**Kick-off: solar build-it-yourself Mars rover**

Our online science-toy brand needs a kit for children from eight: a six-wheeled model Mars rover with solar wings, a camera mast and a dish aerial, which the child builds and then watches drive. It is sold to parents as a gift. Most of our returns are pieces broken in the post or by first handling, so please design for both. We plan 100,000 a year.

What it has to do:

- Drive straight ahead on sunlight alone, down to half of full sun, or on one AA cell (IEC LR6, 14.5 by 50.5 mm at most, 1.5 V). The cell must never be charged. No steering or remote control.
- Run on hard, level floors and tables, indoors or on a dry terrace. On the cell it should do 60 to 100 mm/s, so that a child can catch it before the table's edge. Keep at least 6 mm free under it.
- Let the child fold the wings and pose mast and dish; they stay where they are put.
- Survive hands. Wings, mast and dish that are leaned on should come off and go back on, not break. Pushing the running rover backward must not ruin the drive.
- Built, with wings open: at most 250 mm wide, 160 mm long and 135 mm high; at most 160 g with the cell.
- Go together without glue or soldering. A small cross-head screwdriver is the only tool.
- Ship in our standard carton, 250 by 200 by 60 mm inside.
- Meet the toy safety rules, including IEC 62115: the cell sits behind a cover that needs a tool, and the cover's fastener cannot get lost.

It will sell for about €16, so the packed kit may cost us €4.50 at the factory gate. Processes and suppliers are open.

The designer's answer:

## What sunlight leaves for driving

With its cell the rover should weigh about 143 g, or 1.40 N. With a rolling drag of 3 %, the wheels need 0.042 N. On a 29 mm wheel that is 0.042 × 14.5 = 0.6 mN m at the axle.

So power is scarce, not torque. A resin-coated panel of 37.5 × 30 mm gives 2 V and 65 mA in full sun, about 32 mA in half sun. A common iron-cored toy motor can idle at more than that. A 6 × 12 mm coreless motor runs on 25 mA, so I choose it and pay for it elsewhere.

It turns at 8,000 rpm on 1.5 V. Four stages of 8 to 28 teeth give 3.5⁴ = 150 to 1, so the wheels turn at 53 rpm and the rover does 81 mm/s. Three stages would give 280 mm/s, far over the limit. Stall torque is 0.12 × 150 × 0.6 = 11 mN m at the axle. On a smooth floor (friction 0.3) the wheels slip at 1.40 × 0.3 × 14.5 = 6 mN m at most, before the motor stalls.

## Layouts weighed

| Question | Chosen | Rejected, and why |
|---|---|---|
| Which wheels drive | Middle pair on one straight axle | All six: shafts or belts would have to run through slender legs |
| Suspension | One rigid frame a side with mock pivots | Moving rockers: more pieces and joints, for floors that are level |
| Where the light is caught | One panel in the deck | Cells on the wings: leads would flex at every hinge |
| AA cell | Across the rear | Lengthwise behind the panel: 30 + 54 mm is more than the hull's 69 mm inside |
| Gearbox | Leaning forward at 48° | Level: it reaches 43.4 mm ahead of the axle, and the hull ends at 35. Upright: it reaches 57.9 mm up, and the deck's underside is at 54 |

The end wheels' axes sit 0.85 mm higher than the driven ones, so on a level floor the driven pair carries most of the weight.

## A gear train that hangs round its own axle

The motor lies lengthwise. Its pinion turns a crown gear, two identical compound gears step sideways, and the output gear sits on the axle. One mould serves both compound gears.

The teeth are module 0.4. The output gear's tips, their gap and the case wall make a nose of 7.3 mm radius, which leaves 14.5 − 7.3 = 7.2 mm under the rover. At module 0.5 the same nose would leave 5.7 mm, below the target.

A child pushing backward drives the train from the wrong end. I estimate 70 mN m at the axle, or 70 / 5.6 = 12.5 N on a tooth. The output gear is therefore 3 mm wide where the other spur wheels are 1.5. Its estimated root stress is 57 MPa; half the width would double that, beyond what acetal bears.

The axle is a 2 mm hexagon, 65 mm long. Two acetal sleeves are pressed on it and turn with it; their 4 mm journals run in the gear case and between the body's sides and the leg mounts. Each driven wheel has a blind hexagon 6 mm deep with three crush ribs, so it carries torque and pushes on by hand.

## Wings that let go

Every wing has 2.5 mm pins between ears, snapped into open clips. Flats 2.34 mm apart squeeze the pin for friction, and a 1.88 mm mouth keeps it in. A main wing with its outer wing is about 5 g at 30 mm, or 1.5 mN m. Its two clips should hold 2 to 8 mN m together; that is an estimate to test.

When open, a main wing rests on ledges 10 mm from its pins. A hand on the tip, 52 mm out, pries the pins upward: 4 N there pulls with 4 × 42 / 10 = 17 N. I expect the pins to leave at about that load. Mast, dish post and dish use clips too.

## Legs thin enough to look right

Each leg frame is one branched moulding of bars 3.6 × 5 mm, grooved from inside. The struts step out over the wheel rims and back in toward the hubs. A split square plug snaps into an orange mount trapped in the body's side. The idle wheels snap over split pins on the frame.

## Pieces and how they are made

At 100,000 a year the plastic pieces are injection moulded. Clip lips would normally need slides or stripping; here one half of the mould reaches them through windows in the clip floors. Slides remain only at the front box's knobs, the aerial base's barbs and the legs' plugs and wheel pins.

| Pieces | Material | Process |
|---|---|---|
| Deck, body, lid, front box, mounts, legs, wheels, mast and bracket, dish parts, aerial, sensor, gear case and cover | ABS | Injection moulding |
| Six wings | ABS, translucent blue | Injection moulding |
| Pinion, crown, compound and output gears, sleeves | Acetal | Injection moulding |
| Axle | Steel C10C, lead-free, nickel plated | Sawn from drawn hexagon |
| Two battery contacts | Steel DC01, nickel plated | Stamped and bent |
| Contact spring | Spring steel, nickel plated | Coiled |
| Two panel strips | Foam tape | Die cut |
| Motor, panel, switch, plug and socket, gear pins, screws | – | Bought |

The cost aim settles several of these: plain ABS throughout the shell, moulded gears instead of cut metal ones, one panel and no circuit board.

## Two supplies, no soldering iron

A three-position slide switch joins the motor's plus to the panel, to nothing or to the cell. The two plus sides never meet, so the panel can't charge the cell. Ribs beside the plus contact pass only the cell's nub, so a reversed cell makes no contact.

The deck comes wired from the factory, with a keyed two-pole socket. The motor has a matching plug on 100 mm leads. Slotted ribs on deck and gear cover take the pull off the panel's and the motor's soldered joints.

The lid has a tab at one end and one screw at the other. The screw's 1.4 mm neck slides in a 1.6 mm hole and its 2 mm thread cannot fall back through, so it stays in the lid.

## Building and opening it

1. The factory presses the pinion on the motor, and sleeves and output gear on the axle. It wires the deck and fits the lid's screw.
2. The factory also lays motor, gears and axle in the case and snaps on the cover.
3. The builder drives two screws from below, which clamp front box, deck and mast bracket together.
4. The gearbox drops into open seats in the body, and the leg mounts slide in. The motor is plugged in, and four screws join body and deck; ribs of the deck shut the gearbox's seats.
5. Driven wheels, legs, mast, aerial, sensor, dish and wings push on. The cell goes in last, and the lid is screwed down over it.

To reach the drive again, the builder pulls the legs off and undoes those four screws.

## Check against the brief

- **AA cell, 14.5 × 50.5 mm:** met; the bay is 14.8 mm wide, with 54.3 mm between the contacts for cell and spring.
- **Cell never charged:** met for the panel, missed for the motor. Pushed forward well above 81 mm/s with the switch on the cell, it generates more than 1.5 V and charges the cell. A diode in the cell's plus lead must block that; it isn't in the model yet, and its voltage drop will slow the rover.
- **Drives straight on floors, tables and a terrace, down to half sun:** missed from rest at a 1 mm edge in half sun, otherwise to be tested. Both driven wheels sit on one axle. A 1 mm joint in a terrace lifts the rover's middle by 1 / 2 = 0.5 mm, and end wheels only 0.35 mm higher would then hold the driven ones 0.5 − 0.35 = 0.15 mm off the ground. The end wheels' axes therefore sit 0.5 + 0.35 = 0.85 mm above the driven ones, and the rover rocks a little more. Half sun gives 32 mA against 25 mA running. The motor draws 90 mA at stall, so half sun yields at most 11 × 32 / 90 = 3.9 mN m at the axle, while climbing a 1 mm edge from rest takes up to 1.40 × √(14.5² − 13.5²) = 7.4 mN m. Higher end wheels don't change that: from rest the rover sticks there unless the panel gives 90 × 7.4 / 11 = 61 mA in half sun, so the panel must grow or the motor change. Whether the rover's own speed carries it over in half sun is still to be tested.
- **60 to 100 mm/s on the cell:** met with a fresh cell, 81 mm/s unloaded and slightly less rolling. It slows as the cell runs down, and misses 60 mm/s below about 1.5 × 60 / 81 = 1.1 V, or 1.4 V with a diode that drops 0.3 V; the buyer has yet to say whether that will do. At the panel's 2 V it would reach about 108 mm/s.
- **6 mm free underneath:** met, 7.2 mm at the gearbox's nose.
- **Size:** met, 225 × 140 × 122 mm of the 250 × 160 × 135 mm allowed.
- **Mass, 160 g:** not shown yet. The estimate is 143 g before the legs are strengthened; to be weighed with them.
- **Carton:** the largest piece, the deck, is about 120 × 113 × 34 mm and fits the 250 × 200 × 60 mm inside. Packing the whole kit, and its survival in the post, are to be tested.
- **No glue or soldering, one screwdriver:** met for the builder. The panel's tape and the solder joints are factory work.
- **Poses hold; wings, mast and dish come off unbroken:** to be tested.
- **Legs survive hands:** missed. They are slender; I expect them to spring 8 to 11 mm and begin to yield at about 5 N a wheel, and a child who leans on one end presses harder than 2 × 5 = 10 N. Their bars must be deeper and their 4.2 mm plugs, which the same push twists, thicker, by amounts still to be worked out; that takes some of the 160 − 143 = 17 g in hand.
- **Pushed backward:** to be tested.
- **Toy safety:** lid and captive screw follow the rule; the whole toy is to be tested.
- **€4.50:** not costed; pieces, bought parts, factory work and packing must be priced before release. Moulded gears, the shared compound gear, plain ABS, the single panel and the missing circuit board serve it.

Still open: a step of more than 2 × 0.85 = 1.7 mm under an end pair can lift the driven wheels off their load. The buyer must say whether terraces with such joints count; if so, the end wheels must sit higher still.

Trade-offs I accept: the mast has no stop that holds it upright, only friction. The rover is not sealed against water.

The model that follows doesn't have the stronger legs, the diode, or the larger panel or other motor yet, and they hold up its release. A sample with them is then to be leaned on at each end, weighed, and driven across terrace joints, in half sun too. A child must still be able to push its thicker plugs in and pull them out.

design.py (build123d, millimetres) builds the pieces and their assembly, and ends with product, the parts list, where each made piece names the folder of its shop programs. Its other words: bodies: what moves as one, the first standing still; joins: how the copies of a body hold; joints: a tree, each at 0 in the pose drawn; holds_by: the pair that keeps a setting, or hand, or load; stops: copies that meet at the end of a range; couples: gears, screws, belts and cables; rolls: how it runs on the floor; springs: their two ends; cables: drawn only; order: each copy with the way it comes from, and how far; show: about six seconds of the product at work; along: threaded on before the wire is fixed; yearly: how many are made in a year; spec: the ratings, loads, sizes and flows of such a product; turn: leaves its place by turning; drives: what moves each axis; tolerances: datums, sizes and fits that matter, by piece. Part 1 of 3:

FILE: design.py
"""Solar DIY Mars rover kit. +x is the rover's left, -y its front; the origin is on the floor under the driven axle."""
from functools import cache
from math import acos, cos, degrees, hypot, pi, radians, sin, sqrt, tan

from build123d import *


# ---- Moulding and fits (gaps are on the diameter, or across)
DRAFT = 0.7
WALL, RIB = 1.5, 1.2
BLEND = 0.4  # on the edges that show
SHUT_OFF = 3  # the slope of steel that shuts on steel
PRESS, PLAY, LEAD = 0.05, 0.25, 0.3
HAND_PLAY, CRUSH, CRUSH_R, CRUSH_L = 0.08, 0.03, 0.25, 0.9  # what the builder pushes on has play, and ribs that it flattens by CRUSH
BARB, BARB_PLAY, PEG_PLAY = 0.35, 0.15, 0.15  # a catch's depth and end play, and a snap peg's play
SCREW_D, SCREW_L, SCREW_HEAD_D, SCREW_HEAD_H = 2.2, 9.5, 4.2, 1.8  # pan-head screw for plastics
PILOT_D, PILOT_DEPTH, BOSS_D, SCREW_HOLE_D, HEAD_ROOM_D = 1.8, 9.2, 4.5, 2.5, 4.6

# ---- Wheels and axle
WHEEL_D, WHEEL_W, RIM_WALL = 29, 12, 1.1
LUGS, LUG_H, LUG_W, LUG_L = 18, 0.7, 1.3, 6.5
SPOKES, SPOKE_W, SPOKE_KNEE, SPOKE_DIP = 5, (3.8, 7.4), 8, 8.4
HUB_D, HUB_L, IDLE_HUB_SET = 7, 10, 1.5
AXLE_Z = WHEEL_D / 2
IDLER_Z = AXLE_Z + 0.85  # the driven pair stands lowest and carries the rover, even with an end pair on a 1 mm step
FRONT_Y, REAR_Y = -48, 47.5
WHEEL_X, FRONT_OUT = 26.5, 3.5  # inner faces; the front pair stands further out
AXLE_AF, AXLE_IN_HUB = 2, 6  # drawn hexagon
AXLE_L = 2 * (WHEEL_X + AXLE_IN_HUB)
HUB_FLOOR = 1  # the axle's end stops on it
JOURNAL_D, SPACER_D, SPACER_X = 4, 5.4, (10.8, 22.3)  # sleeves, between gear case and leg mount
JOURNAL_L = WHEEL_X - SPACER_X[1]  # a sleeve ends on its wheel's hub
STUB_D, STUB_SLOT, BARB_L, GUARD_D, GUARD_L = 4, 1.4, 2.2, 3, 2.4

# ---- Body and deck
DECK_Z, DECK_T = 56, 2
UNDER_Z = DECK_Z - DECK_T
DECK_HALF = [(23, -57), (31, -38.5), (36.3, -38), (49.6, 20.3), (26.2, 49.3)]
HULL_X, HULL_FRONT, HULL_REAR, HULL_R = 25.5, -35, 36.7, 2
BULGE_X, BULGE_Y, BULGE_Z = 29, 19, 30.5
SEAM_Z, CREASE_Z, BELLY_Z, KEEL_Z = 38, 25.5, 13.5, 10
BELLY_Y, KEEL_Y, SKID_W, SKID_H = (-31.5, 31), (10, 15), 3.5, 0.7
NOSE_WINDOW = ((-12.3, 12.3), (-11.5, 7.5))  # the gearbox's nose looks through the belly
CRADLE_X, CRADLE_Y, CRADLE_PLAY = 9, ((-16, -12.3), (NOSE_WINDOW[1][1], 11.5)), 0.15  # ribs under and behind that nose
POD_X, POD_W, POD_L, POD_DRAFT, POD_TOP, SCOOP_W = 13.2, 11.5, 9.5, 6.5, (37.7, 35.3), 5.6
TOWERS, WELL_D = [((s * x, y), top) for s in (1, -1) for x, y, top in ((17, -22, 43), (18.5, 25.5, 28.5))], 5.6
GUIDE_Y, GUIDE_X, BACK_RIB_X = (-16, 16), 22, 18.5  # ribs inside
SKIRT_RIB_Y, SKIRT_RIB_OUT, SKIRT_RIB_Z = (-27, -21.5), 3, 44
MOUNT_TOP, MOUNT_HALF, FLANGE_HALF, FLANGE_RISE, FLANGE_X = 44, (8, 10.5), 13, 2.5, (22.5, 23.7)
PLUG_Y, PLUG_Z, ARM_X, ARM_W = -2.5, 34.3, 28.5, 6.4  # the leg's arm is flush with its socket
PLUG_W, PLUG_SEAT, PLUG_SLIT, SOCKET_END, PLUG_END = 4.2, 3, 1.4, 19, 17.2  # the leg's split plug

# ---- Cell bay, lid and solar cell
CELL_D, CELL_L, CELL_NUB = 14.3, 50.3, 1.2  # IEC LR6 (AA)
BAY_Y, BAY_W, BAY_FLOOR, BAY_T = 27.9, 14.8, 39.5, 1.4
BAY_UNDER = BAY_FLOOR - BAY_T
NOTCH_X, NOTCH_L = (6, 20), 10  # a fingertip gets under the cell near its plus end
GUARD_GAP, GUARD_OUT, GUARD_H = 6.8, 0.65, 10  # ribs beside the plus plate that only the cell's nub passes
MARK_AT, MARK_L, MARK_W, MARK_H = (19, 4.3), 4, 1, 0.3  # polarity signs on the bay's floor
PLATE_T, PLATE_W, PLATE_H, NECK_W, NECK_L, TAG_W, TAG_L = 0.4, 6.6, 14.7, 5.2, 3.2, 2.6, 8  # contacts
RAMP_Y, RAMP_ANGLE, TAG_BEND_Y, TAG_ANGLE = 10.5, 10, -3.9, 50  # the top leans into the wall and leads the nub in; the tag leans away from it
CONTACT_R, BEND_K, TAG_HOLE_D, TAG_HOLE_Y = 0.2, 0.38, 1.2, 1.4 - TAG_L
NECK_BARB = [(NECK_W / 2 - 0.2, -NECK_L), (NECK_W / 2 + BARB + 0.1, -BAY_T - 0.45), (NECK_W / 2, -BAY_T - 0.1)]
CONTACT_HALF = [(TAG_W / 2, -TAG_L), (TAG_W / 2, -NECK_L), *NECK_BARB, (NECK_W / 2, 0), (PLATE_W / 2, 0), (PLATE_W / 2, PLATE_H)]
SPRING_D, SPRING_WIRE, SPRING_COILS, SPRING_FREE, SPRING_FITTED = 4.7, 0.4, 3, 7.5, 4
CONTACT_X = (CELL_L + SPRING_FITTED) / 2
CELL_Z = BAY_FLOOR + CELL_D / 2
LID_Y, LID_L, LID_W, LID_CUT, LID_T = 18.5, 63, 36, 5, 1.5
LID_Z = DECK_Z + 0.2 - LID_T
LID_SCREW_X, LID_HOLE_D, LID_BOSS_D, LID_BOSS_Z, LIP_T, LIP_OUT = 25, 3.5, 6, 53.2, 0.9, 0.9
LID_PANEL, LID_PAD, LID_RELIEF = [(4.5, 7.5), (6.5, 13), (22.5, 13), (28.5, 7)], [(3, 9.3), (4.4, 13)], 0.3  # a quarter of each
SCOOP_AT, SCOOP_R, SCOOP_DEPTH = (LID_L / 2 + LIP_OUT, LID_Y), 7, 1.8  # leaves 1.1 under the lip for a nail
LID_TAB_W, LID_TAB_OUT, LID_RIB_X = 9, 1, 20
# The lid's screw is captive (IEC 62115): its plain neck slides in the lid, and its thread leaves the deck 0.5 before it meets the lid.
CAPTIVE_D, CAPTIVE_L, CAPTIVE_THREAD_L, CAPTIVE_PITCH, CAPTIVE_NECK_D, CAPTIVE_HEAD = 2, 10, 4, 0.6, 1.4, (3.2, 1.3)
KEEPER_D, CHAMBER_D = 1.6, 2.3  # the hole in the lid and the deck's pilot, and the thread's free room between them
PANEL_Y, PANEL_L, PANEL_W, PANEL_T, PANEL_CELLS = -15.8, 37.5, 30, 2, (7, 4)
TAPE_L, TAPE_W, TAPE_T, TAPE_R, TAPE_X = 26, 6, 0.5, 1, 13
PANEL_Z = DECK_Z - 0.2 - PANEL_T
PANEL_PADS, PAD_H = [(-3, 9), (3, 9)], 0.4

# ---- Legs (side view: y, z)
BAR_H, BAR_W = 3.6, 5
GROOVE_W, GROOVE_DEPTH = 1.2, 3.4  # the bars are cored from inside
BEAM_Z, BEAM_X, STRUT_X, ANKLE_X = 35.2, 35.5, 39.8, 37.3
ROCKER, BOGIE = (-31.3, BEAM_Z), (23.3, 26.8)
BEAM_KNEE, REAR_KNEE = (15.5, BEAM_Z), (35.5, BOGIE[1])
ROCKER_X, ROCKER_CRANK, STRUT_CRANKS, REAR_CRANKS = 37.9, (11.3, 15.2), (6, 11.5, 16.7, 21.3), (4.7, 10.2, 7.7, 12.3)  # along the bars
JOINT_D, JOINT_X, JOINT_NUB_D, JOINT_NUB_H = 8.4, (34.8, 42), 4.6, 1.3
ANKLE_D, ANKLE_BOSS_X, ARM_END = 5.2, (WHEEL_X + HUB_L + 0.2, 42.5), 42.5

# ---- Hinges and wings (a wing's x runs away from its hinge, y along it)
# A clip holds 1 to 4 mN m by friction. Its jaws see 30 to 39 MPa as the pin snaps in, and 11 to 14 MPa round the seated pin.
PIN_D = 2.5
PIN_GRIP, MOUTH, SLOT_W = 0.16, 1.88, 1.7  # the jaws are drawn free; the pin springs them apart by PIN_GRIP
CLIP_R, JAW_OUT, CLIP_TOP, CLIP_GAP, LIP_Z = 2.4, 2.35, 1.5, 0.2, 0.95
EAR_GUSSET, EAR_EDGE = (0.8, 6), 0.5  # the depth and length of the rib under each ear
WING_T, WING_ROOT, WING_R, WING_RIM = 2, 3, 2.5, 1.6
WING_SKIN = 1.2  # inside the rim
MAIN_AT, MAIN_ANGLE, MAIN_DROP = (40, -31, 61), -13, 1
MAIN_CORNER, MAIN_REAR_ANGLE = (52, 43.5), 11.5
MAIN_OUTLINE = [(WING_ROOT, -5), (42.5, -0.5), MAIN_CORNER, (WING_ROOT, MAIN_CORNER[1] + (MAIN_CORNER[0] - WING_ROOT) * tan(radians(MAIN_REAR_ANGLE)))]
OUTER_OUTLINE = [(WING_ROOT, 0), (28, 0), (28, 34), (WING_ROOT, 51)]
REAR_AT, REAR_ANGLE = (40.7, 34.8, 59), 39
REAR_OUTLINE = [(WING_ROOT, -9), (36, 16.5), (21.5, 38.3), (WING_ROOT, 23)]
# knuckles (from, to), thickness and radius of the ears
MAIN_HINGE = ([(0, 16), (30.5, 46.5)], 1.5, 3)
OUTER_HINGE = ([(10.5, 21.5), (32, 43)], 2.2, 2.5)
REAR_HINGE = ([(0, 10.6), (9.1, 19.7)], 1.5, 3)
# clips: depth of the slot under the pin, length of the lips, and reach of the ledge on which the wing lies level
MAIN_CLIP, OUTER_CLIP, REAR_CLIP = (5, 6, 10), (5, 2.8, 7), (6, 3.4, 7)
CLIP_BASE, CLIP_BRACE, CLIP_INSET = 2, 8, (2, 3.4)  # the foot, its braces, and the edge that it hangs on: of the deck and of a main wing

# ---- Mast (heights from its pivot)
MAST_AT, FOOT_HALF = (0, -38.5, 64.7), 4.5
MAST_D, SLEEVE_D, SLEEVE_Z, NECK_D, NECK_Z = 4.4, 6.4, (6, 19), 6.8, 33
BARREL_D, BARREL_L, BARREL_Z, BARREL_KNOB_L = 8.6, 30, 41.8, 2
RING_D, RING_W, RING_X = 10, 1.3, 11.3
LENS_X, LENS_D, WINDOW_X, WINDOW_W = -6, 7, 5.8, 4.6
SHELF_L, SHELF_W, SHELF_Z = 34, 10, (45.6, 47.7)
HEAD_W, HEAD_TOP, HEAD_DEEP, HEAD_RIB_PITCH = 15.6, 57, 4, 4
EYE_X, EYE_TOP, EYE_DEEP = (9.2, 15.8), 54.7, 3.7
BRACKET_X, BRACKET_END_X, BRACKET_H, BRACKET_DIMPLE_X, LUG_R, LUG_T = 9.3, 13.5, 5, 11.4, 4, 2
BRACKET_KNOB, BRACKET_NOSE, BRACKET_END_H = (6.1, -4.4), (5.6, 5.8), 3
FOOT_BACK, FOOT_H, FOOT_WALL, FOOT_LIPS, WELL_W, WELL_SILL = 6, 4.7, 1.5, 2.2, 5.4, -6.3  # the mast's sprung foot, and the opening under it
BRACKET_POSTS, BRACKET_POST_D, BRACKET_POST_L, BOX_SEAT_Z = [(s * 6.9, -1) for s in (1, -1)], 4.2, 3, 50  # screwed from under the front box

# ---- Dish post, dish and feed (heights from their pivots)
POST_AT, POST_H, POST_D, POST_FOOT_HALF = (0, 53.6, DECK_Z), 30, 3.2, 4.1
POST_CLIP_X, POST_PIN_X, POST_ARCH_X, POST_LUG_DROP = (4.3, 7.3), 7.7, (8.2, 9.6), 3.5
POST_SLOT, POST_LIPS, POST_BASE_W = 5, 1.2, 4  # the clips stand on two feet that hang under the deck's edge
POST_COLLAR_Z, POST_TAG_X, POST_TAG_Z, RIVET_X, RIVET_Z = (19, 22.5), 6.6, (18.3, 24.3), 4.2, (20, 22.6)
POST_CONDUIT, GUSSET_R = [(1, 7), (2.8, 9), (3.3, 18.5), (1, 18.5)], 3.6
POST_TOE = 3.6  # lands on a shelf behind the deck's edge
FORK_HALF, FORK_ARM, FORK_DROP, FORK_DEEP = 4.5, 1.8, 5.2, 2
DISH_TILT, DISH_L, DISH_W, DISH_CUT, DISH_R, DISH_T, DISH_APEX = 35, 32, 23, 4, 26, 1.2, 4.3
DISH_SLIT, DISH_LIPS, DISH_WINDOW = 4.5, 2, ((-1.3, 1.3), (-3.4, 0.8), (7, 2.5))  # the slit makes the rear jaw a spring
DISH_CLIP = [(-2.3, -2.2), (2.28, -2.2), (2.36, 6), (-6.4, 6), (-5.6, 3.3), (-2.5, -1)]  # side views
DISH_RIB = [(-4.5, 2.9), (-10.2, 5.3), (-10.5, 7.3), (-4.5, 7.3)]
FEED_HUB, FEED_FEET, FEED_SLOPE = (0, -4.5, 17.7), [(10.5, -8.5), (-10.5, -8.5), (0, 8.5)], 0.45
FEED_ROD_D, FEED_FOOT_D, FEED_SEAT = 1.8, 2.5, 10.8
FEED_PEG_D, PEG_CRUSH = 1.6, 0.09  # round pegs crush the six flats of hexagon sockets

# ---- Aerial, sensor and front box
AERIAL_AT, AERIAL_D, AERIAL_H = (16.5, -49.3, 60.3), (10, 9.4), 16
FLUTES, FLUTE_D, FLUTE_R, FLUTE_TURN = 6, 2.6, 7, 25
SPIGOT_D, SPIGOT_GRIP, SPIGOT_L, PRONG_W = 7.6, 4.85, 6.2, 3
TIP_SEAT, TIP_H, TIP_D, BALL_D = 13, 14, (4.2, 2.5), 3.4
TIP_PEG_D, TIP_GRIP, PEG_BARB_L, PEG_SLIT = 3.4, 4, 1.6, 1.2
SENSOR_AT, DISC_D, DISC_AT, SENSOR_SHAFT = (-17, -49.5, 59), 14, (-10.6, 7.6), (4.4, 7.1)
SENSOR_STEM, SENSOR_CAP, SENSOR_CAP_Z, DISC_T = (5.4, 6.8), (5.8, 8.8), (7.6, 11.8), 2.6  # stem and cap: wide, deep
SENSOR_PEG, SENSOR_GRIP, SENSOR_CORE_D = 3.4, 4.5, (6.8, 9.2)
BOX_X, BOX_Y, BOX_Z, BOX_SLOPE = (-14, 20.5), (-55.2, HULL_FRONT - 0.3), 47.5, 2.2
BOX_KNOB_X, BOX_KNOB_Z = (-3.6, 5), 51.6
BOX_SCREWS = [(x, MAST_AT[1] + y) for x, y in BRACKET_POSTS]
BOX_RECESS_X, BOX_RECESS_DEEP = 11.5, 1
DRUM_AT, DRUM_D, DRUM_Z, DRUM_FLAT, TONGUE_L, TONGUE_W = (-17, -47.5), 13, 41.3, 5.4, 9.8, 4.1

# ---- Gearbox (y runs from the axle to the motor, z = 0 is the split)
MODULE, PINION_TEETH, WHEEL_TEETH, PRESSURE_ANGLE, BACKLASH = 0.4, 8, 28, 20, 0.04
PINION_FORM, WHEEL_FORM = (0.35, 0.95), (-0.25, 1)  # shift and addendum: contact ratio 1.3, and 1.0 with all play taken up
STAGE = WHEEL_TEETH / PINION_TEETH  # four stages: 150 to 1
CENTRES = MODULE * (PINION_TEETH + WHEEL_TEETH) / 2 + 0.05
FACE_W, PINION_L, GEAR_STEP, ROOT_R = 1.5, 4.2, 2.2, 0.15
OUTPUT_W = 3  # 57 MPa at the root under the 70 mN m of a child who pushes the running rover backward
GEAR_PIN_D, GEAR_PIN_L, GEAR_BORE = 1.2, 18, 1.3
GATE_AT, GATE_POCKET_D, GATE_POCKET = (3.8, 0), 1.8, 0.3  # sinks the gate's stub in a gear's back
GATE_RELIEF = 0.3  # room in the case for what stands out of that pocket
OUTPUT_X = SPACER_X[0] - JOURNAL_L - OUTPUT_W  # the output gear stops on a sleeve's end
GEARS = [(OUTPUT_X - k * GEAR_STEP, k * CENTRES) for k in range(3)]  # back faces of output gear and compound gears
CROWN_X, CROWN_Y, CROWN_T, CROWN_R, CROWN_TIP, CROWN_L = -3.4, 3 * CENTRES, 1.1, (5.5, 6.3), 1.45, 4.6
CASE_TILT, CASE_X, CASE_DEPTH, CASE_WALL, CASE_END, NOSE_R, SEAT_X = 48, 10.5, 4.3, 1.1, 43.4, 7.3, 7.6
MOTOR_D, MOTOR_L, MOTOR_Y, MOTOR_SHAFT_D, MOTOR_SHAFT_L, MOTOR_TAG_X = 6, 12, 30.1, 0.8, 3.9, 1.5
MOTOR_GRIP, SHAFT_PRESS, PINION_BORE_TOL = 0.08, 0.05, 0.03
MOTOR_PINION_L, MOTOR_WALL_HOLE = 2.3, 4.6  # flush with the shaft's end, the pinion runs 0.4 before the wall, whose hole clears its teeth
HEX_PEGS, HEX_AF, HEX_L = [(-7.6, -4.3), (-1, -4.3), (-7.6, 34), (7.6, 34)], 2, 2.4
LATCH_Y, LATCH_W, LATCH_OUT, LATCH_T = (7, 22), 3, 0.65, 1.6
TRUNNION_Y, TRUNNION_D, TRUNNION_X = 40.5, 2.4, 12.8

# ---- Electrics
SWITCH_SIZE, SWITCH_PITCH, SWITCH_TAG_L, SWITCH_THROW, KNOB_W, KNOB_L = (12, 4.4, 4.4), 3, 3, 2, 2, 6
SWITCH_AT = (0, 33.7, BAY_UNDER - SWITCH_SIZE[1] / 2)  # the middle of the knob's face
SOCKET_SIZE, PLUG_BODY, PLUG_HEAD, PLUG_KEY, PLUG_PITCH = (8, 5, 10), (4.8, 3.2, 5), (5.8, 4.4, 3), (1.2, 0.5), 2  # PH type, two poles
SOCKET_AT = (11.5, 11.5, BAY_UNDER - SOCKET_SIZE[1] / 2)  # the middle of its mouth
HOOK_T, HOOK_W, HOOK_BARB_W, HOOK_L = 1, 4.2, 3, 1.4
LEAD_D, LEAD_SLOT, LEAD_CLAMP_W, LEAD_CLAMP_H = 0.8, 1.5, 4, 2.6  # a slotted rib grips two leads side by side
DECK_CLAMP, COVER_CLAMP = (4, 50), (36, CASE_DEPTH + 0.8)  # y and z of the slot's floor

GEARBOX = Pos(0, 0, AXLE_Z) * Rot(0, 0, 180) * Rot(CASE_TILT, 0, 0)
TRUNNION = (GEARBOX * Pos(0, TRUNNION_Y, -CASE_DEPTH)).position
MAIN_FRAME = Pos(MAIN_AT) * Rot(0, 0, MAIN_ANGLE)
OUTER_ON_MAIN = Pos(*MAIN_CORNER, -MAIN_DROP) * Rot(0, 0, 90 - MAIN_REAR_ANGLE) * Pos(WING_ROOT, 0, 0)
REAR_FRAME = Pos(REAR_AT) * Rot(0, 0, REAR_ANGLE)
DISH_FRAME = Pos(POST_AT) * Pos(0, 0, POST_H) * Rot(-DISH_TILT, 0, 0)
SWITCH_FRAME = Pos(SWITCH_AT) * Rot(90, 0, 0)
SOCKET_FRAME = Pos(SOCKET_AT) * Rot(-90, 0, 0)
# Places for clips that are drawn with the pin along y and the mouth toward z
POST_CLIPS = [Pos(POST_AT) * Pos(side * sum(POST_CLIP_X) / 2, 0, 0) * Rot(0, 0, 90) for side in (1, -1)]
FOOT_CLIP, DISH_CLIP_AT = Rot(90, 0, 0) * Rot(0, 0, 90), Rot(180, 0, 0) * Rot(0, 0, 90)
# Holders: the middle of what they hold, its size (x, z, y), and the posts' distance from its middle
HOLDERS = [((SWITCH_AT[0], SWITCH_AT[1] - SWITCH_SIZE[2] / 2), SWITCH_SIZE, 4.6), ((SOCKET_AT[0], SOCKET_AT[1] + SOCKET_SIZE[2] / 2), SOCKET_SIZE, 3.9)]
SIDE, FRONT = Plane.YZ, Plane.XZ  # SIDE: sketch in y, z and go along +x. FRONT: sketch in x, z and go along -y
CUT, KEEP = Mode.SUBTRACT, Mode.INTERSECT


# ======== Features that the pieces share; each works on the part that is being built
def outline(points, r=0):
    """A polygon with its corners rounded."""
    points = list(points)
    if sum(a[0] * b[1] - a[1] * b[0] for a, b in zip(points, points[1:] + points[:1])) < 0:
        points.reverse()
    with BuildSketch() as sketch:
        Polygon(*points, align=None)
        if r:
            fillet(sketch.vertices(), r)
    return sketch.sketch


def rectangle(us, vs, r=0):
    return outline([(us[0], vs[0]), (us[1], vs[0]), (us[1], vs[1]), (us[0], vs[1])], r)


def both_sides(half):
    return [*half, *[(-x, y) for x, y in reversed(half)]]


def about(middle, width):
    return middle - width / 2, middle + width / 2


def octagon(length, width, cut):
    x, y = length / 2, width / 2
    return both_sides([(x - cut, -y), (x, cut - y), (x, y - cut), (x - cut, y)])


def hexagon(across_flats):
    with BuildSketch() as sketch:
        RegularPolygon(across_flats / 2, 6, major_radius=False)
    return sketch.sketch


def pad(sketch, span, draft=DRAFT, plane=Plane.XY, mode=Mode.ADD):
    """Extrudes a sketch from span[0] to span[1]; it narrows on the way by the draft."""
    rise = span[1] - span[0]
    solid = Solid.extrude(sketch.face(), (0, 0, rise))
    if draft:
        walls = [face for face in solid.faces() if abs(face.normal_at().Z) < 0.5]
        solid = solid.draft(walls, Plane.XY if rise > 0 else -Plane.XY, draft)
    add(solid.moved(plane.offset(span[0]).location), mode=mode)


def block(us, vs, span, r=0, **how):
    pad(rectangle(us, vs, r), span, **how)


def turned(profile, at=(0, 0), plane=Plane.XY, mode=Mode.ADD):
    """Revolves points (radius, height) about the plane's normal."""
    solid = revolve(outline(profile).moved(Plane.XZ.location), Axis.Z, mode=Mode.PRIVATE)
    add(solid.moved(plane.location * Pos(*at)), mode=mode)


def boss(d, span, at=(0, 0), draft=DRAFT, lead=0, **how):
    """A round boss, peg or hole of diameter d at span[0], with a lead-in chamfer at its end."""
    start, end = span
    r = d / 2 - abs(end - start) * tan(radians(draft))
    tip = [(r, end - lead * (1 if end > start else -1)), (r - lead, end)] if lead else [(r, end)]
    turned([(0, start), (d / 2, start), *tip, (0, end)], at, **how)


def socket(peg_d, span, at=(0, 0)):
    pad(hexagon(peg_d).moved(Pos(*at)), span, 0, mode=CUT)


def rod(d, start, end):
    start, end = Vector(start), Vector(end)
    add(Solid.make_cylinder(d / 2, (end - start).length, Plane(start, z_dir=end - start)))


def mirrored(frame):
    """The place of a right-hand piece whose left-hand twin stands at a level frame."""
    x, y, z = frame.position
    return Pos(-x, y, z) * Rot(0, 0, -frame.orientation.Z)


def twin(part):
    with BuildPart() as other:
        add(mirror(part, Plane.YZ, mode=Mode.PRIVATE))
    return other.part


def disc(d, span, edge, at=(0, 0), plane=Plane.XY):
    """A cylinder with both edges rounded."""
    solid = Solid.make_cylinder(d / 2, abs(span[1] - span[0]), Plane((*at, min(span))))
    add(solid.fillet(edge, solid.edges().filter_by(GeomType.CIRCLE)).moved(plane.location))


def crush_rib(face, end, way, plane):
    """A narrow rib on the wall of a socket, for a part whose face lies at y = face. The part goes this way along the plane's normal, up a ramp and on to the rib's end."""
    crest = end - way * CRUSH_L
    start = crest - way * 2 * LEAD
    turned([(0, start), (0.1, start), (CRUSH_R, crest), (CRUSH_R, end), (0, end)], (0, face - CRUSH + CRUSH_R), plane)


def lip_zone(lips, half=3):
    """The middle of a clip, where it has lips and no floor. The mould's other half comes through here, so nothing is undercut."""
    flare = 9 * tan(radians(SHUT_OFF))
    with BuildPart() as zone:
        pad(outline(both_sides([(lips / 2 + flare, -9), (lips / 2 - flare / 3, 3)])), (-half, half), 0, SIDE)
    return zone.part


def clip_room(width, lips, slot, top=CLIP_TOP, back=SLOT_W / 2, front=SLOT_W / 2):
    """The room in a clip round the y axis, open upward. The pin lies in open seats at the ends, over a slot with a round floor;
    between them two flats squeeze it, so that a hinge stays where it is set, and the lips keep it in. The slot reaches from x = -back to x = front."""
    bore, lean, across = PIN_D / 2 + 0.03, tan(radians(DRAFT)), about(0, width + 1)
    with BuildSketch() as seat:
        Polygon(*both_sides([(bore, 0), (bore + top * lean, top + 0.1)]), align=None)
        Circle(bore)
        Polygon((slot * lean - back, -slot), (front - slot * lean, -slot), (front, 0), (-back, 0), align=None)
        fillet(seat.vertices().group_by(Axis.Y)[0], (front + back) / 2 - 0.15)
    with BuildSketch() as grip:
        flat = (PIN_D - PIN_GRIP) / 2
        Circle(bore)
        Rectangle(2 * flat, 2 * PIN_D, mode=KEEP)
        Polygon(*both_sides([(flat + 9 * lean, -9), (flat, -0.3), (flat, 0)]), align=None)
        Polygon(*both_sides([(MOUTH / 2, 0), (MOUTH / 2, LIP_Z + 0.1), (bore, top + 0.1)]), align=None)
    with BuildPart() as room:
        pad(seat.sketch, across, 0, FRONT)
        add(lip_zone(lips), mode=CUT)
        with BuildPart():
            pad(grip.sketch, across, 0, FRONT)
            add(lip_zone(lips), mode=KEEP)
    return room.part


def clip_jaws(width, bottom):
    """The block from which a clip's two jaws are cut."""
    with BuildPart() as jaws:
        block(about(0, 2 * JAW_OUT), about(0, width), (bottom, CLIP_TOP))
        fillet(jaws.edges().group_by(Axis.Z)[-1].filter_by(Axis.X), width / 6)
    return jaws.part


def clip_places(hinge):
    """The middle and the width of the clip between each pair of ears."""
    knuckles, ear, _ = hinge
    return [((start + end) / 2, end - start - 2 * (ear + CLIP_GAP)) for start, end in knuckles]


def clip_hanger(edge, width, top, bottom):
    """The wall by which a clip's foot hangs on its piece's edge."""
    lean = (top - bottom) * tan(radians(DRAFT))
    with BuildPart() as wall:
        block((edge - WALL, edge + 1), about(0, width + 0.2), (top, bottom))
        pad(outline([(edge - 2 * WALL, top), (edge, top), (edge + lean, bottom), (edge - 2 * WALL, bottom)]), about(0, width + 1), 0, FRONT, KEEP)
    return wall.part


def wing_clips(hinge, sizes, drop, edge, edge_top, braced=False):
    """The fixed half of a wing's hinge. Each clip stands on a foot that hangs on its piece's edge and reaches out to a ledge under the wing's skin.
    A wing that is pressed down levers its pins out of the clips before anything breaks."""
    slot, lips, reach = sizes
    bottom = -slot - CLIP_BASE
    with BuildPart() as clips:
        for y, width in clip_places(hinge):
            with BuildPart(mode=Mode.PRIVATE) as clip:
                block((edge - 1, reach), about(0, width), (bottom, -slot), draft=0)
                if edge_top > -slot:
                    add(clip_hanger(edge, width, edge_top, bottom))
                block((reach - RIB, reach), about(0, width), (-slot, -drop - WING_SKIN))
                add(clip_jaws(width, -slot))
                add(clip_room(width, lips, slot), mode=CUT)
                for side in (1, -1) if braced else ():
                    with BuildPart():
                        block((edge - 1, edge - CLIP_BRACE), about(side * (width - WALL) / 2, RIB), (edge_top, bottom))
                        pad(outline([(edge, edge_top), (edge - CLIP_BRACE, edge_top), (edge - WALL, bottom + 0.5), (edge, bottom + 0.5)]), about(0, width), 0, FRONT, KEEP)
            add(clip.part.moved(Pos(0, y, 0)))
    return clips.part


def lead_clamp(y, floor, root):
    """A slotted rib that stands out from z = root; it takes the pull off a pair of soldered leads."""
    tip = floor + (LEAD_CLAMP_H if floor > root else -LEAD_CLAMP_H)
    with BuildPart() as clamp:
        block(about(0, LEAD_CLAMP_W + 0.2), about(y, WALL), (root, tip))
        block(about(0, LEAD_SLOT + 0.05), about(y, 2 * WALL), (tip, floor), mode=CUT)
    return clamp.part


def barb_window(at, size, side):
    """The room over a holder's barb, up through the bay's floor; the mould's other half forms the catch through it."""
    (x, y), (length, height, _) = at, size
    catch, face = BAY_UNDER - height - BARB_PLAY, length / 2 + PEG_PLAY / 2
    flare = (BAY_FLOOR + 1 - catch) * tan(radians(SHUT_OFF))
    with BuildPart() as window:
        block((x + side * (face - 1.2 - flare), x + side * (face + 1)), about(y, HOOK_BARB_W + 2 * flare), (BAY_FLOOR + 1, catch), draft=SHUT_OFF)
        block(about(x, 2 * face + 0.1), about(y, 2 * HOOK_W), (BAY_FLOOR + 1, catch), draft=0.5, mode=KEEP)
    return window.part


def holder(at, size, post_x):
    """Four posts and two snap hooks under the bay's floor."""
    (x, y), (length, height, depth) = at, size
    catch, face = BAY_UNDER - height - BARB_PLAY, length / 2 + PEG_PLAY / 2
    with BuildPart() as part:
        for side in (1, -1):
            for start, end in ((y - depth / 2 - 0.05, y - depth / 2 - 2.1), (y + depth / 2 + 0.05, min(y + depth / 2 + 2.1, HULL_REAR - WALL + 0.1))):
                block(about(x + side * post_x, WALL), (start, end), (BAY_UNDER, catch + 0.5))
            block((x + side * (face - 0.05), x + side * (face + HOOK_T + 0.05)), about(y, HOOK_W), (BAY_UNDER, catch - HOOK_L), draft=0.5)
            barb = [(face + 0.3, catch), (length / 2 - BARB, catch), (length / 2 - BARB, catch - 0.3), (face + 0.3, catch - HOOK_L)]
            pad(outline([(x + side * u, z) for u, z in barb]), about(-y, HOOK_BARB_W), 0, FRONT)
    return part.part


def split_pin(d, play, neck, barb_l, slit, slit_from, flats):
    """A split pin along -z. Its barbs, on the x axis, catch behind a hole of d + play."""
    r, barb = d / 2, (d + play) / 2 + BARB
    with BuildPart() as pin:
        turned([(0, 0), (r, 0), (r, -neck), (barb, -neck), (barb, -neck - 0.4), (r - 0.3, -neck - barb_l), (0, -neck - barb_l)])
        for side in (1, -1):
            block(about(0, 2 * d), (side * flats / 2, side * d), (-neck, -neck - barb_l), draft=0, mode=CUT)
        block(about(0, slit), about(0, 2 * d), (slit_from, -neck - barb_l), draft=0, mode=CUT)
    return pin.part


# ======== Deck, lid and body
def hull_plan(inset=0.0):
    x, wide = HULL_X - inset, BULGE_X - inset
    return outline(both_sides([(x, HULL_FRONT + inset), (x, BULGE_Y + inset), (wide, BULGE_Y + inset), (wide, HULL_REAR - inset)]), HULL_R * (0.3 if inset > 0 else 0.75))


def mount_window(gap=0.0):
    """The leg mount's panel, seen from the side; it is cut off at the axle."""
    low, high = (w + gap for w in MOUNT_HALF)
    with BuildSketch() as sketch:
        Polygon(*both_sides([(low, AXLE_Z - gap), (high, SEAM_Z), (high - 0.1, MOUNT_TOP + gap)]), align=None)
        fillet(sketch.vertices().group_by(Axis.Y)[-1], 2.5 + gap)
    return sketch.sketch


@cache
def make_deck():
    lid_floor = LID_Z - RIB
    panel_floor = PANEL_Z - TAPE_T
    bay_x = CONTACT_X + PLATE_T + 0.1
    pilot_floor = LID_Z - CAPTIVE_L - 1
    with BuildPart() as deck:
        pad(outline(both_sides(DECK_HALF), 1.5), (UNDER_Z, DECK_Z), 0)
        fillet(deck.edges().group_by(Axis.Z)[-1], 0.5)
        # skirt, with the notches that take the leg mounts
        with BuildPart():
            pad(hull_plan(-0.2), (UNDER_Z, SEAM_Z))
            pad(hull_plan(RIB), (SEAM_Z, UNDER_Z), mode=CUT)
            pad(mount_window(PLAY / 2), (-BULGE_X, BULGE_X), 0, SIDE, CUT)
        for side in (1, -1):
            for y in SKIRT_RIB_Y:
                block((side * (HULL_X - 0.5), side * (HULL_X + SKIRT_RIB_OUT)), about(y, 2.1), (UNDER_Z, SKIRT_RIB_Z), draft=1.5)
        # posts for the body's screws, ribs behind the leg mounts and over the gearbox's trunnions
        for at, top in TOWERS:
            boss(BOSS_D + 0.2, (UNDER_Z if top > BAY_UNDER else BAY_UNDER, top), at)
            boss(PILOT_D, (top, top + PILOT_DEPTH), at, 0.6, mode=CUT)
        for side in (1, -1):
            for y in (-FLANGE_HALF + RIB, FLANGE_HALF - RIB):
                block((side * BACK_RIB_X, side * (FLANGE_X[0] - 0.05)), about(y, 1.4), (UNDER_Z, MOUNT_TOP - 2), draft=0.5)
            block(about(side * (TRUNNION_X - 1.2), 1.4), about(TRUNNION.Y, TRUNNION_D - 0.3), (UNDER_Z, TRUNNION.Z + TRUNNION_D / 2 - CRUSH), draft=0.5)
        # recess for the solar cell, with the opening for its leads
        block(about(0, PANEL_L + 2.8), about(PANEL_Y, PANEL_W + 2.8), (UNDER_Z, panel_floor - RIB), 1, draft=0)
        # recess for the lid, and the cell's bay
        with Locations((0, LID_Y)):
            pad(outline(octagon(LID_L + 2.6, LID_W + 2.6, LID_CUT + 0.7)), (UNDER_Z, lid_floor), 0)
        block(about(0, 2 * BULGE_X - 1), (BAY_Y - BAY_W / 2 - 1.3, HULL_REAR - 0.5), (UNDER_Z, BAY_UNDER))
        block(about(0, 2 * BULGE_X + RIB), about(BAY_Y, GUARD_GAP + 2 * RIB), (UNDER_Z, BAY_FLOOR + RAMP_Y), draft=5)  # behind the contacts' tops
        notch = (BAY_Y - BAY_W / 2 - NOTCH_L, BAY_Y)
        block((NOTCH_X[0] - WALL, NOTCH_X[1] + WALL), (notch[0] - WALL, notch[1]), (UNDER_Z, BAY_UNDER), 2)
        boss(LID_BOSS_D + 2.6, (UNDER_Z, LID_BOSS_Z - RIB), (LID_SCREW_X, LID_Y), 0)
        boss(BOSS_D, (UNDER_Z, pilot_floor - 1), (LID_SCREW_X, LID_Y))
        boss(2 * SCOOP_R - 4, (UNDER_Z, DECK_Z - SCOOP_DEPTH - RIB), SCOOP_AT, 0, 0.4)
        block(about(0, PANEL_L + 0.4), about(PANEL_Y, PANEL_W + 0.4), (DECK_Z, panel_floor), draft=0, mode=CUT)
        block(about(0, 12), about(PANEL_Y + PANEL_PADS[0][1], 6), (DECK_Z, panel_floor - 2), 1, draft=0, mode=CUT)
        with Locations((0, LID_Y)):
            pad(outline(octagon(LID_L + PLAY, LID_W + PLAY, LID_CUT)), (DECK_Z, LID_Z), 0, mode=CUT)
        block(about(0, 2 * bay_x + 0.2), about(BAY_Y, BAY_W + 0.1), (LID_Z, BAY_FLOOR), draft=0.5, mode=CUT)
        block(NOTCH_X, notch, (LID_Z, BAY_FLOOR), 1, mode=CUT)
        boss(LID_BOSS_D + PLAY, (LID_Z, LID_BOSS_Z), (LID_SCREW_X, LID_Y), 0, mode=CUT)
        boss(CHAMBER_D + 0.1, (LID_BOSS_Z, LID_Z - CAPTIVE_L + CAPTIVE_THREAD_L), (LID_SCREW_X, LID_Y), lead=LEAD, mode=CUT)
        boss(KEEPER_D + 0.1, (LID_BOSS_Z, pilot_floor), (LID_SCREW_X, LID_Y), 0.5, mode=CUT)
        block((-LID_L / 2 - PLAY / 2, -LID_L / 2 + 2.3), about(LID_Y, LID_TAB_W + 0.6), (LID_Z, lid_floor), draft=0, mode=CUT)
        block((-LID_L / 2 - 2, -LID_L / 2), about(LID_Y, LID_TAB_W + 0.6), (UNDER_Z, lid_floor), draft=0, mode=CUT)
        for side in (1, -1):  # for each contact: a slot for its barbed neck, a window for its tag, and room for its leaning top
            block(about(side * (CONTACT_X + PLATE_T / 2), PLATE_T - 0.02), about(BAY_Y, NECK_W - PRESS), (BAY_FLOOR, SEAM_Z), draft=0, mode=CUT)
            block((side * (CONTACT_X - TAG_L / 2), side * (CONTACT_X + 0.1)), about(BAY_Y, TAG_W + 0.5), (BAY_FLOOR, SEAM_Z), draft=0, mode=CUT)
            foot = BAY_FLOOR + RAMP_Y - 1
            relief = [(CONTACT_X, foot), (bay_x - 0.1, foot), (bay_x - 0.1 + (LID_Z - foot) * tan(radians(RAMP_ANGLE)), LID_Z), (CONTACT_X, LID_Z)]
            pad(outline([(side * x, z) for x, z in relief]), about(-BAY_Y, GUARD_GAP + 0.1), 0, FRONT, CUT)
        for side in (1, -1):  # a cell that lies the wrong way round stops on these ribs; their ramps lead its rim down
            with BuildPart():
                block((CONTACT_X - GUARD_OUT, bay_x + 0.5), about(BAY_Y + side * (GUARD_GAP + WALL) / 2, WALL), (BAY_FLOOR, LID_Z), draft=0.5)
                pad(outline([(bay_x + 1, BAY_FLOOR), (bay_x + 1, LID_Z), (bay_x + 0.1, LID_Z), (CONTACT_X - GUARD_OUT, BAY_FLOOR + GUARD_H), (CONTACT_X - GUARD_OUT, BAY_FLOOR)]), about(-BAY_Y, BAY_W), 0, FRONT, KEEP)
        x, y = MARK_AT
        for middle, length, width in ((x, MARK_L, MARK_W), (x, MARK_W, MARK_L), (-x, MARK_L, MARK_W)):
            block(about(middle, length), about(BAY_Y + y, width), (BAY_FLOOR, BAY_FLOOR + MARK_H), draft=0)
        # holders for switch and socket, and the clamp for the solar cell's leads
        for at, size, post_x in HOLDERS:
            add(holder(at, size, post_x))
            add([barb_window(at, size, side) for side in (1, -1)], mode=CUT)
        add(lead_clamp(*DECK_CLAMP, UNDER_Z))
        # finger scoop beside the lid
        with Locations((*SCOOP_AT, DECK_Z + SCOOP_R - SCOOP_DEPTH)):
            Sphere(SCOOP_R, rotation=(90, 0, 0), mode=CUT)
        # socket for the aerial: a fluted cone
        x, y, top = AERIAL_AT
        turned([(0, DECK_Z), (6.9, DECK_Z), (6.9, DECK_Z + 0.6), (6.5, DECK_Z + 0.7), (5.6, top), (0, top)], (x, y))
        with Locations((x, y)), PolarLocations(FLUTE_R, FLUTES, FLUTE_TURN):
            boss(FLUTE_D, (top, DECK_Z + 0.8), mode=CUT)
        boss(SPIGOT_D + PEG_PLAY, (top, UNDER_Z), (x, y), mode=CUT)
        boss(SPIGOT_D + 1.6, (UNDER_Z, top - SPIGOT_GRIP), (x, y), mode=CUT)
        # socket for the sensor, cored from below
        x, y, top = SENSOR_AT
        turned([(0, DECK_Z), (6.2, DECK_Z), (6.1, top - 1.3), (4.8, top), (0, top)], (x, y))
        with BuildPart(mode=CUT):
            boss(SENSOR_CORE_D[1], (UNDER_Z, top - 1.7), (x, y))
            boss(SENSOR_CORE_D[0], (top, top - SENSOR_GRIP), (x, y), mode=CUT)
        block(about(x, SENSOR_PEG + PEG_PLAY + 0.1), about(y, SENSOR_PEG + PEG_PLAY + 0.1), (top, UNDER_Z), mode=CUT)
        for at in BOX_SCREWS:  # holes for the mast bracket's posts
            boss(BRACKET_POST_D + PLAY, (UNDER_Z, DECK_Z), at, 0, mode=CUT)
        # clips for the main and rear wings
        for frame, hinge, sizes, drop in ((MAIN_FRAME, MAIN_HINGE, MAIN_CLIP, MAIN_DROP), (REAR_FRAME, REAR_HINGE, REAR_CLIP, 0)):
            clips = wing_clips(hinge, sizes, drop, -CLIP_INSET[0], DECK_Z - frame.position.Z).moved(frame)
            add([clips, clips.mirror(Plane.YZ)])
        # lugs for the dish post: two clips on their feet, two arches, and the shelf that stops the post upright
        edge, clip_w, bottom = DECK_HALF[-1][1] - POST_AT[1], POST_CLIP_X[1] - POST_CLIP_X[0], -POST_SLOT - WALL
        with BuildPart(mode=Mode.PRIVATE) as lugs:
            for side in (1, -1):
                block([side * x for x in POST_ARCH_X], (edge - 1, 0.4 - JAW_OUT), (-DECK_T, -0.5), draft=0)
                add(post_arch().moved(Pos(side * sum(POST_ARCH_X) / 2, 0, 0)))
            shelf = [(edge - RIB, -DECK_T), (edge, -DECK_T), (edge, -CLIP_R), (-1.2, -CLIP_R), (-1.2, -CLIP_R - RIB), (edge - RIB, -CLIP_R - RIB)]
            pad(outline(shelf), about(0, sum(POST_CLIP_X) - POST_BASE_W - 2.6), 0, SIDE)
        add(lugs.part.moved(Pos(POST_AT)))
        for place in POST_CLIPS:
            add(clip_hanger(edge, POST_BASE_W, -DECK_T, bottom).moved(place))
            block((edge - 0.5, JAW_OUT + 0.2), about(0, POST_BASE_W), (bottom, -POST_SLOT), draft=0, plane=Plane(place))
            add(clip_jaws(clip_w, -POST_SLOT).moved(place))
            add(clip_room(clip_w, POST_LIPS, POST_SLOT).moved(place), mode=CUT)
    return deck.part


def post_arch():
    with BuildPart() as arch:
        with BuildSketch(SIDE):
            for r, mode in ((2.8, Mode.ADD), (1.4, CUT)):
                Circle(r, mode=mode)
                Rectangle(2 * r, POST_LUG_DROP, align=(Align.CENTER, Align.MAX), mode=mode)
        extrude(amount=(POST_ARCH_X[1] - POST_ARCH_X[0]) / 2, both=True)
    return arch.part


@cache
def make_lid():
    top = LID_Z + LID_T
    with BuildPart() as lid:
        pad(outline(octagon(LID_L, LID_W, LID_CUT), 1), (LID_Z, top), 0)
        # raised panel, with a notch and a pad at the middle of each long side
        half = LID_PANEL + [(x, -y) for x, y in reversed(LID_PANEL)]
        pad(outline(both_sides(half)), (top, top + LID_RELIEF), 0)
        for side in (1, -1):
            pad(outline(both_sides([(x, side * y) for x, y in LID_PAD])), (top, top + LID_RELIEF), 0)
        block((LID_L / 2 - 1, LID_L / 2 + LIP_OUT), about(0, 5), (top - LIP_T, top), 0.4, draft=0)  # lip for a fingernail
        boss(LID_BOSS_D, (LID_Z, LID_BOSS_Z), (LID_SCREW_X, 0), 0, LEAD)
        hole, rim = LID_HOLE_D / 2, top + LID_RELIEF
        turned([(0, LID_BOSS_Z), (KEEPER_D / 2, LID_BOSS_Z), (KEEPER_D / 2, LID_Z), (hole, LID_Z), (hole, rim - LEAD), (hole + LEAD, rim), (0, rim)], (LID_SCREW_X, 0), mode=CUT)
        for x in (-LID_RIB_X, LID_RIB_X):  # ribs that keep the cell down
            block(about(x, RIB), about(BAY_Y - LID_Y, 8), (LID_Z, BAY_FLOOR + CELL_D + 0.4), draft=0)
        # a tab hooks under the deck
        edge, under = -LID_L / 2, UNDER_Z - BARB_PLAY
        tab = [(edge + RIB, LID_Z), (edge, LID_Z), (edge, under), (edge - LID_TAB_OUT, under), (edge - LID_TAB_OUT, under - 1), (edge + 0.6, under - 1), (edge + RIB, under - 0.4)]
        pad(outline(tab), about(0, LID_TAB_W), 0, FRONT)
    return lid.part


def hull_side(inset=0.0):
    """The body seen from the side: sloping ends, a flat belly and a keel under the axle."""
    belly, keel = BELLY_Z + inset, KEEL_Z + inset
    front, rear = BELLY_Y[0] + 0.65 * inset, BELLY_Y[1] - 0.65 * inset
    lower = [(-KEEL_Y[1] + inset / 4, belly), (-KEEL_Y[0] + inset / 4, keel), (KEEL_Y[0] - inset / 4, keel), (KEEL_Y[1] - inset / 4, belly)]
    rise = 2 * (CREASE_Z - BELLY_Z)
    return outline([(front, belly), *lower, (rear, belly), (rear + 2 * (HULL_REAR - BELLY_Y[1]), belly + rise), (rear + 20, DECK_Z), (front - 20, DECK_Z), (front + 2 * (HULL_FRONT - BELLY_Y[0]), belly + rise)])


def pod(inset=0.0):
    """One of the two sloping pockets on the body's front."""
    with BuildPart() as part:
        front = HULL_FRONT - POD_L + inset
        with BuildSketch() as plan:
            Polygon(*both_sides([(POD_W / 2 - inset, front), (POD_W / 2 - inset, HULL_FRONT + 2.5)]), align=None)
            fillet(plan.vertices().group_by(Axis.Y)[0], 4.6 - inset)
        pad(plan.sketch, (CREASE_Z, SEAM_Z), POD_DRAFT)
        back, drop = HULL_FRONT + (-0.2 if inset else 0.6), 2 * inset
        pad(outline([(back, CREASE_Z), (back, POD_TOP[0] - drop), (HULL_FRONT - POD_L, POD_TOP[1] - drop), (HULL_FRONT - POD_L, CREASE_Z)]), about(0, POD_W + 1), 0, SIDE, KEEP)
        if not inset:
            fillet(part.faces().sort_by(Axis.Z)[-1].edges().sort_by(Axis.Y)[:-1], 2 * BLEND)
    return part.part

@cache
def make_body():
    floor = BELLY_Z + WALL
    with BuildPart() as body:
        block(about(0, 2 * HULL_X + 0.3), (HULL_FRONT - 0.15, HULL_REAR + 0.15), (CREASE_Z, KEEL_Z), 0.75 * HULL_R)
        pad(hull_side(), (-BULGE_X, BULGE_X), 0, SIDE, KEEP)
        for side in (1, -1):  # skids along the belly's edges
            block(about(side * (HULL_X - SKID_W / 2 - 0.1), SKID_W), (BELLY_Y[0] + 0.3, BELLY_Y[1] - 0.3), (BELLY_Z + 0.5, BELLY_Z - SKID_H), draft=0)
        with BuildPart():  # upper walls; they slope out to the bulges round the cell's bay
            pad(hull_plan(-0.15), (CREASE_Z, SEAM_Z))
            pad(outline(both_sides([(HULL_X - 0.5, CREASE_Z - 1), (BULGE_X + 0.5, BULGE_Z), (BULGE_X + 0.5, DECK_Z)])), (-2 * HULL_REAR, 2 * HULL_REAR), 0, FRONT, KEEP)
        with BuildPart(mode=CUT):  # the room inside
            pad(hull_plan(RIB), (SEAM_Z, KEEL_Z))
            pad(hull_side(WALL), (-BULGE_X, BULGE_X), 0, SIDE, KEEP)
            for side in (1, -1):
                inner = [(side * (HULL_X - 1.5), KEEL_Z), (side * (HULL_X - 1.3), CREASE_Z + 0.5), (side * BULGE_X, BULGE_Z + 2.3), (side * BULGE_X, KEEL_Z)]
                pad(outline(inner), (-BULGE_Y + 0.5, -HULL_REAR), 0, FRONT, CUT)
        with Locations((POD_X, 0), (-POD_X, 0)):
            add(pod())
            add(pod(RIB), mode=CUT)
            with BuildPart(mode=Mode.PRIVATE) as scoop:
                block(about(0, SCOOP_W), (HULL_FRONT - POD_L + 2 * RIB, HULL_FRONT + 4), (SEAM_Z, SEAM_Z - 6), 2.4)
                pad(outline([(HULL_FRONT - 0.3, POD_TOP[0] - 1.3), (HULL_FRONT - POD_L, POD_TOP[1] - 1.1), (HULL_FRONT - POD_L, DECK_Z), (HULL_FRONT - 0.3, DECK_Z)]), about(0, POD_W), 0, SIDE, KEEP)
            add(scoop.part, mode=CUT)
        # windows for the leg mounts, and the seats of the axle's sleeves
        pad(mount_window(PLAY / 2), (-BULGE_X, BULGE_X), 0, SIDE, CUT)
        boss(JOURNAL_D + PLAY, (-BULGE_X, BULGE_X), (0, AXLE_Z), 0, plane=SIDE, mode=CUT)
        with BuildPart():  # what stands on the floor inside
            for at, top in TOWERS:
                boss(WELL_D + 2 * RIB, (KEEL_Z, top), at)
            for side in (1, -1):
                for y in GUIDE_Y:  # ribs that guide the skirt
                    block((side * GUIDE_X, side * (HULL_X - 0.6)), about(y, 1.5), (KEEL_Z, SEAM_Z), draft=0.5)
                    block((side * (GUIDE_X + 0.3), side * (HULL_X - RIB - 0.15)), about(y, 1), (SEAM_Z, SEAM_Z + 2), draft=3)
                for y in (-MOUNT_HALF[0] - 1, MOUNT_HALF[0] + 1):  # ribs behind the leg mounts
                    block((side * BACK_RIB_X, side * (FLANGE_X[0] - 0.05)), about(y, 1.3), (KEEL_Z, floor + 6))
                with BuildPart():  # cradle for the gearbox's nose
                    for ys, top in zip(CRADLE_Y, (CREASE_Z, AXLE_Z + 2)):
                        block(about(side * CRADLE_X, RIB + 0.2), ys, (KEEL_Z, top), draft=0.5)
                    block(about(0, 3 * CASE_X), (0, CASE_END), about(0, 2 * (CASE_DEPTH + CRADLE_PLAY)), draft=0, plane=Plane(GEARBOX), mode=CUT)
                with BuildPart():  # open seat for the gearbox's trunnion; the body's screws draw a rib of the deck down on it
                    x = side * (TRUNNION_X - 1.2)
                    block(about(x, 1.7), (HULL_FRONT + 0.4, TRUNNION.Y + 3.2), (BELLY_Z, TRUNNION.Z + 2), draft=0.5)
                    block(about(x, 3), (HULL_FRONT, HULL_FRONT + RIB + 0.2), (SEAM_Z, DECK_Z), draft=0, mode=CUT)
                    seat = TRUNNION_D / 2 + 0.02
                    boss(2 * seat, about(x, 3), (TRUNNION.Y, TRUNNION.Z), 0, plane=SIDE, mode=CUT)
                    mouth = both_sides([(seat, 0), (seat + 0.02, 1.4), (seat + 0.4, 2.1)])
                    pad(outline(mouth).moved(Pos(TRUNNION.Y, TRUNNION.Z)), about(x, 3), 0, SIDE, CUT)
            pad(hull_side(0.5), (-BULGE_X, BULGE_X), 0, SIDE, KEEP)
        for at, top in TOWERS:
            boss(WELL_D, (KEEL_Z, top - WALL), at, mode=CUT)
            boss(SCREW_HOLE_D, (top - WALL, top), at, 0, mode=CUT)
        block(*NOSE_WINDOW, (KEEL_Z - 1, floor + 1), 1, mode=CUT)
        # notch in the rear wall, into which the switch's knob comes down with the deck
        x, y, z = SWITCH_AT
        block(about(x, KNOB_W + 2 * SWITCH_THROW + 1), (y, HULL_REAR + 1), (SEAM_Z, z - KNOB_W / 2 - 0.5), draft=SHUT_OFF, mode=CUT)
    return body.part


@cache
def make_front_box():
    def shell(inset):
        floor, front = BOX_Z + inset, BOX_Y[0] + inset
        with BuildPart() as part:
            block((BOX_X[0] + inset, BOX_X[1] - inset), (front - 1, BOX_Y[1] - inset), (UNDER_Z, floor))
            pad(outline([(front, UNDER_Z), (front + BOX_SLOPE, BOX_Z), (0, BOX_Z), (0, UNDER_Z)]), (-HULL_X, HULL_X), 0, SIDE, KEEP)
            with BuildPart():
                x, y = DRUM_AT
                boss(DRUM_D - 2 * inset, (UNDER_Z, DRUM_Z + inset), DRUM_AT, lead=0.6)
                block(about(x, DRUM_D + 2), (y - DRUM_FLAT + inset, y + DRUM_D), (UNDER_Z, DRUM_Z), mode=KEEP)
        return part.part

    with BuildPart() as box:
        add(shell(0))
        with BuildPart():  # the round-ended pad on the drum
            flat = DRUM_FLAT - DRUM_AT[1]
            with BuildSketch() as tongue:
                with Locations((DRUM_AT[0], UNDER_Z)):
                    SlotOverall(2 * TONGUE_L, TONGUE_W + 0.1, rotation=90)
            pad(tongue.sketch, (flat - 0.5, flat + 1), 0, FRONT)
            block(about(DRUM_AT[0], TONGUE_W), (-flat - 0.8, -flat + 2), (UNDER_Z, DRUM_Z), mode=KEEP)
        # two knobs on their pads, and the recess beside them
        lean = degrees(BOX_SLOPE / (UNDER_Z - BOX_Z))
        for x in BOX_KNOB_X:
            face = Plane((x, BOX_Y[0] + (UNDER_Z - BOX_KNOB_Z) * tan(radians(lean)), BOX_KNOB_Z), x_dir=(1, 0, 0), z_dir=(0, -1, 0))
            boss(4.4, (-1, 0.8), plane=face)
            boss(2.8, (0, 1.7), lead=LEAD, plane=face)
        recess = BOX_Y[0] + BOX_SLOPE + BOX_RECESS_DEEP
        block((BOX_RECESS_X, BOX_X[1] - WALL), (BOX_Y[0] - 1, recess), (BOX_Z, UNDER_Z - RIB), mode=CUT)
        with BuildPart(mode=CUT):
            add(shell(RIB))
            block((BOX_RECESS_X - RIB, BOX_X[1]), (BOX_Y[0], recess + RIB), (BOX_Z, UNDER_Z), mode=CUT)
        for at in BOX_SCREWS:  # each screw clamps its boss and the deck against the mast bracket
            boss(HEAD_ROOM_D + 2 * RIB, (BOX_Z + 0.5, UNDER_Z), at)
            boss(HEAD_ROOM_D, (BOX_Z, BOX_SEAT_Z), at, mode=CUT)
            boss(SCREW_HOLE_D, (BOX_SEAT_Z, UNDER_Z), at, 0, mode=CUT)
            boss(BRACKET_POST_D + PLAY, (UNDER_Z, DECK_Z - BRACKET_POST_L - 0.3), at, 0, mode=CUT)
    return box.part


# ======== Legs and wheels
@cache
def make_left_mount():
    with BuildPart() as mount:
        block(about(0, 2 * FLANGE_HALF), (AXLE_Z, MOUNT_TOP + FLANGE_RISE), FLANGE_X, 1, draft=0, plane=SIDE)
        pad(mount_window(), (FLANGE_X[1], HULL_X + 0.2), 0, SIDE)
        # cored from behind
        pad(outline(both_sides([(MOUNT_HALF[0] - 1.3, AXLE_Z + 4), (MOUNT_HALF[1] - WALL, MOUNT_TOP - WALL)]), 1), (FLANGE_X[0], HULL_X - 1.1), 0, SIDE, CUT)
        boss(JOURNAL_D + PLAY, (FLANGE_X[0], ARM_X), (0, AXLE_Z), 0, plane=SIDE, mode=CUT)
        # square socket for the leg's plug: four crush ribs on the sides of its mouth, clear of the barbs, and the barbs' edge at its inner end
        block(about(PLUG_Y, ARM_W), about(PLUG_Z, ARM_W), (HULL_X, ARM_X), 0.6, plane=SIDE)
        block(about(PLUG_Y, ARM_W + 0.3), about(PLUG_Z, ARM_W + 0.3), (HULL_X - 0.5, SOCKET_END), 0.6, plane=SIDE)
        block(about(PLUG_Y, PLUG_W + HAND_PLAY), about(PLUG_Z, PLUG_W + HAND_PLAY), (SOCKET_END, ARM_X), draft=0, plane=SIDE, mode=CUT)
        block(about(PLUG_Y, PLUG_W + PEG_PLAY), about(PLUG_Z, PLUG_W + PEG_PLAY), (SOCKET_END, ARM_X - PLUG_SEAT), plane=SIDE, mode=CUT)
        for turn in (90, -90):
            for z in about(PLUG_Z, PLUG_W - 1.4):
                crush_rib(PLUG_W / 2, ARM_X - PLUG_SEAT, -1, Plane(SIDE.location * Pos(PLUG_Y, z) * Rot(0, 0, turn)))
    return mount.part


@cache
def make_right_mount():
    return twin(make_left_mount())


def along(start, end, cranks, xs):
    """Points (x, y, z) of a bar's inner face. Between each pair of distances in cranks it steps to the next of xs."""
    length = hypot(end[0] - start[0], end[1] - start[1])
    return [(xs[k // 2], *(a + (b - a) * s / length for a, b in zip(start, end))) for k, s in enumerate([0, *cranks, length])]


# A strut steps out over its wheel's rim, and in again toward the hub.
STRUT_XS = (BEAM_X, STRUT_X, ANKLE_X)
LEG_BARS = [
    along(ROCKER, (FRONT_Y, IDLER_Z), STRUT_CRANKS, [x + FRONT_OUT for x in STRUT_XS]),
    along(ROCKER, BEAM_KNEE, ROCKER_CRANK, (ROCKER_X, BEAM_X)) + [(BEAM_X, *BOGIE)],
    along(BOGIE, (0, AXLE_Z), STRUT_CRANKS, STRUT_XS),
    along(BOGIE, REAR_KNEE, REAR_CRANKS[:2], STRUT_XS) + along(REAR_KNEE, (REAR_Y, IDLER_Z), REAR_CRANKS[2:], STRUT_XS[1:])[1:],
]
LEG_JOINTS = [(ROCKER, FRONT_OUT), (BOGIE, 0)]
LEG_ANKLES = [((FRONT_Y, IDLER_Z), FRONT_OUT), ((0, AXLE_Z), 0), ((REAR_Y, IDLER_Z), 0)]
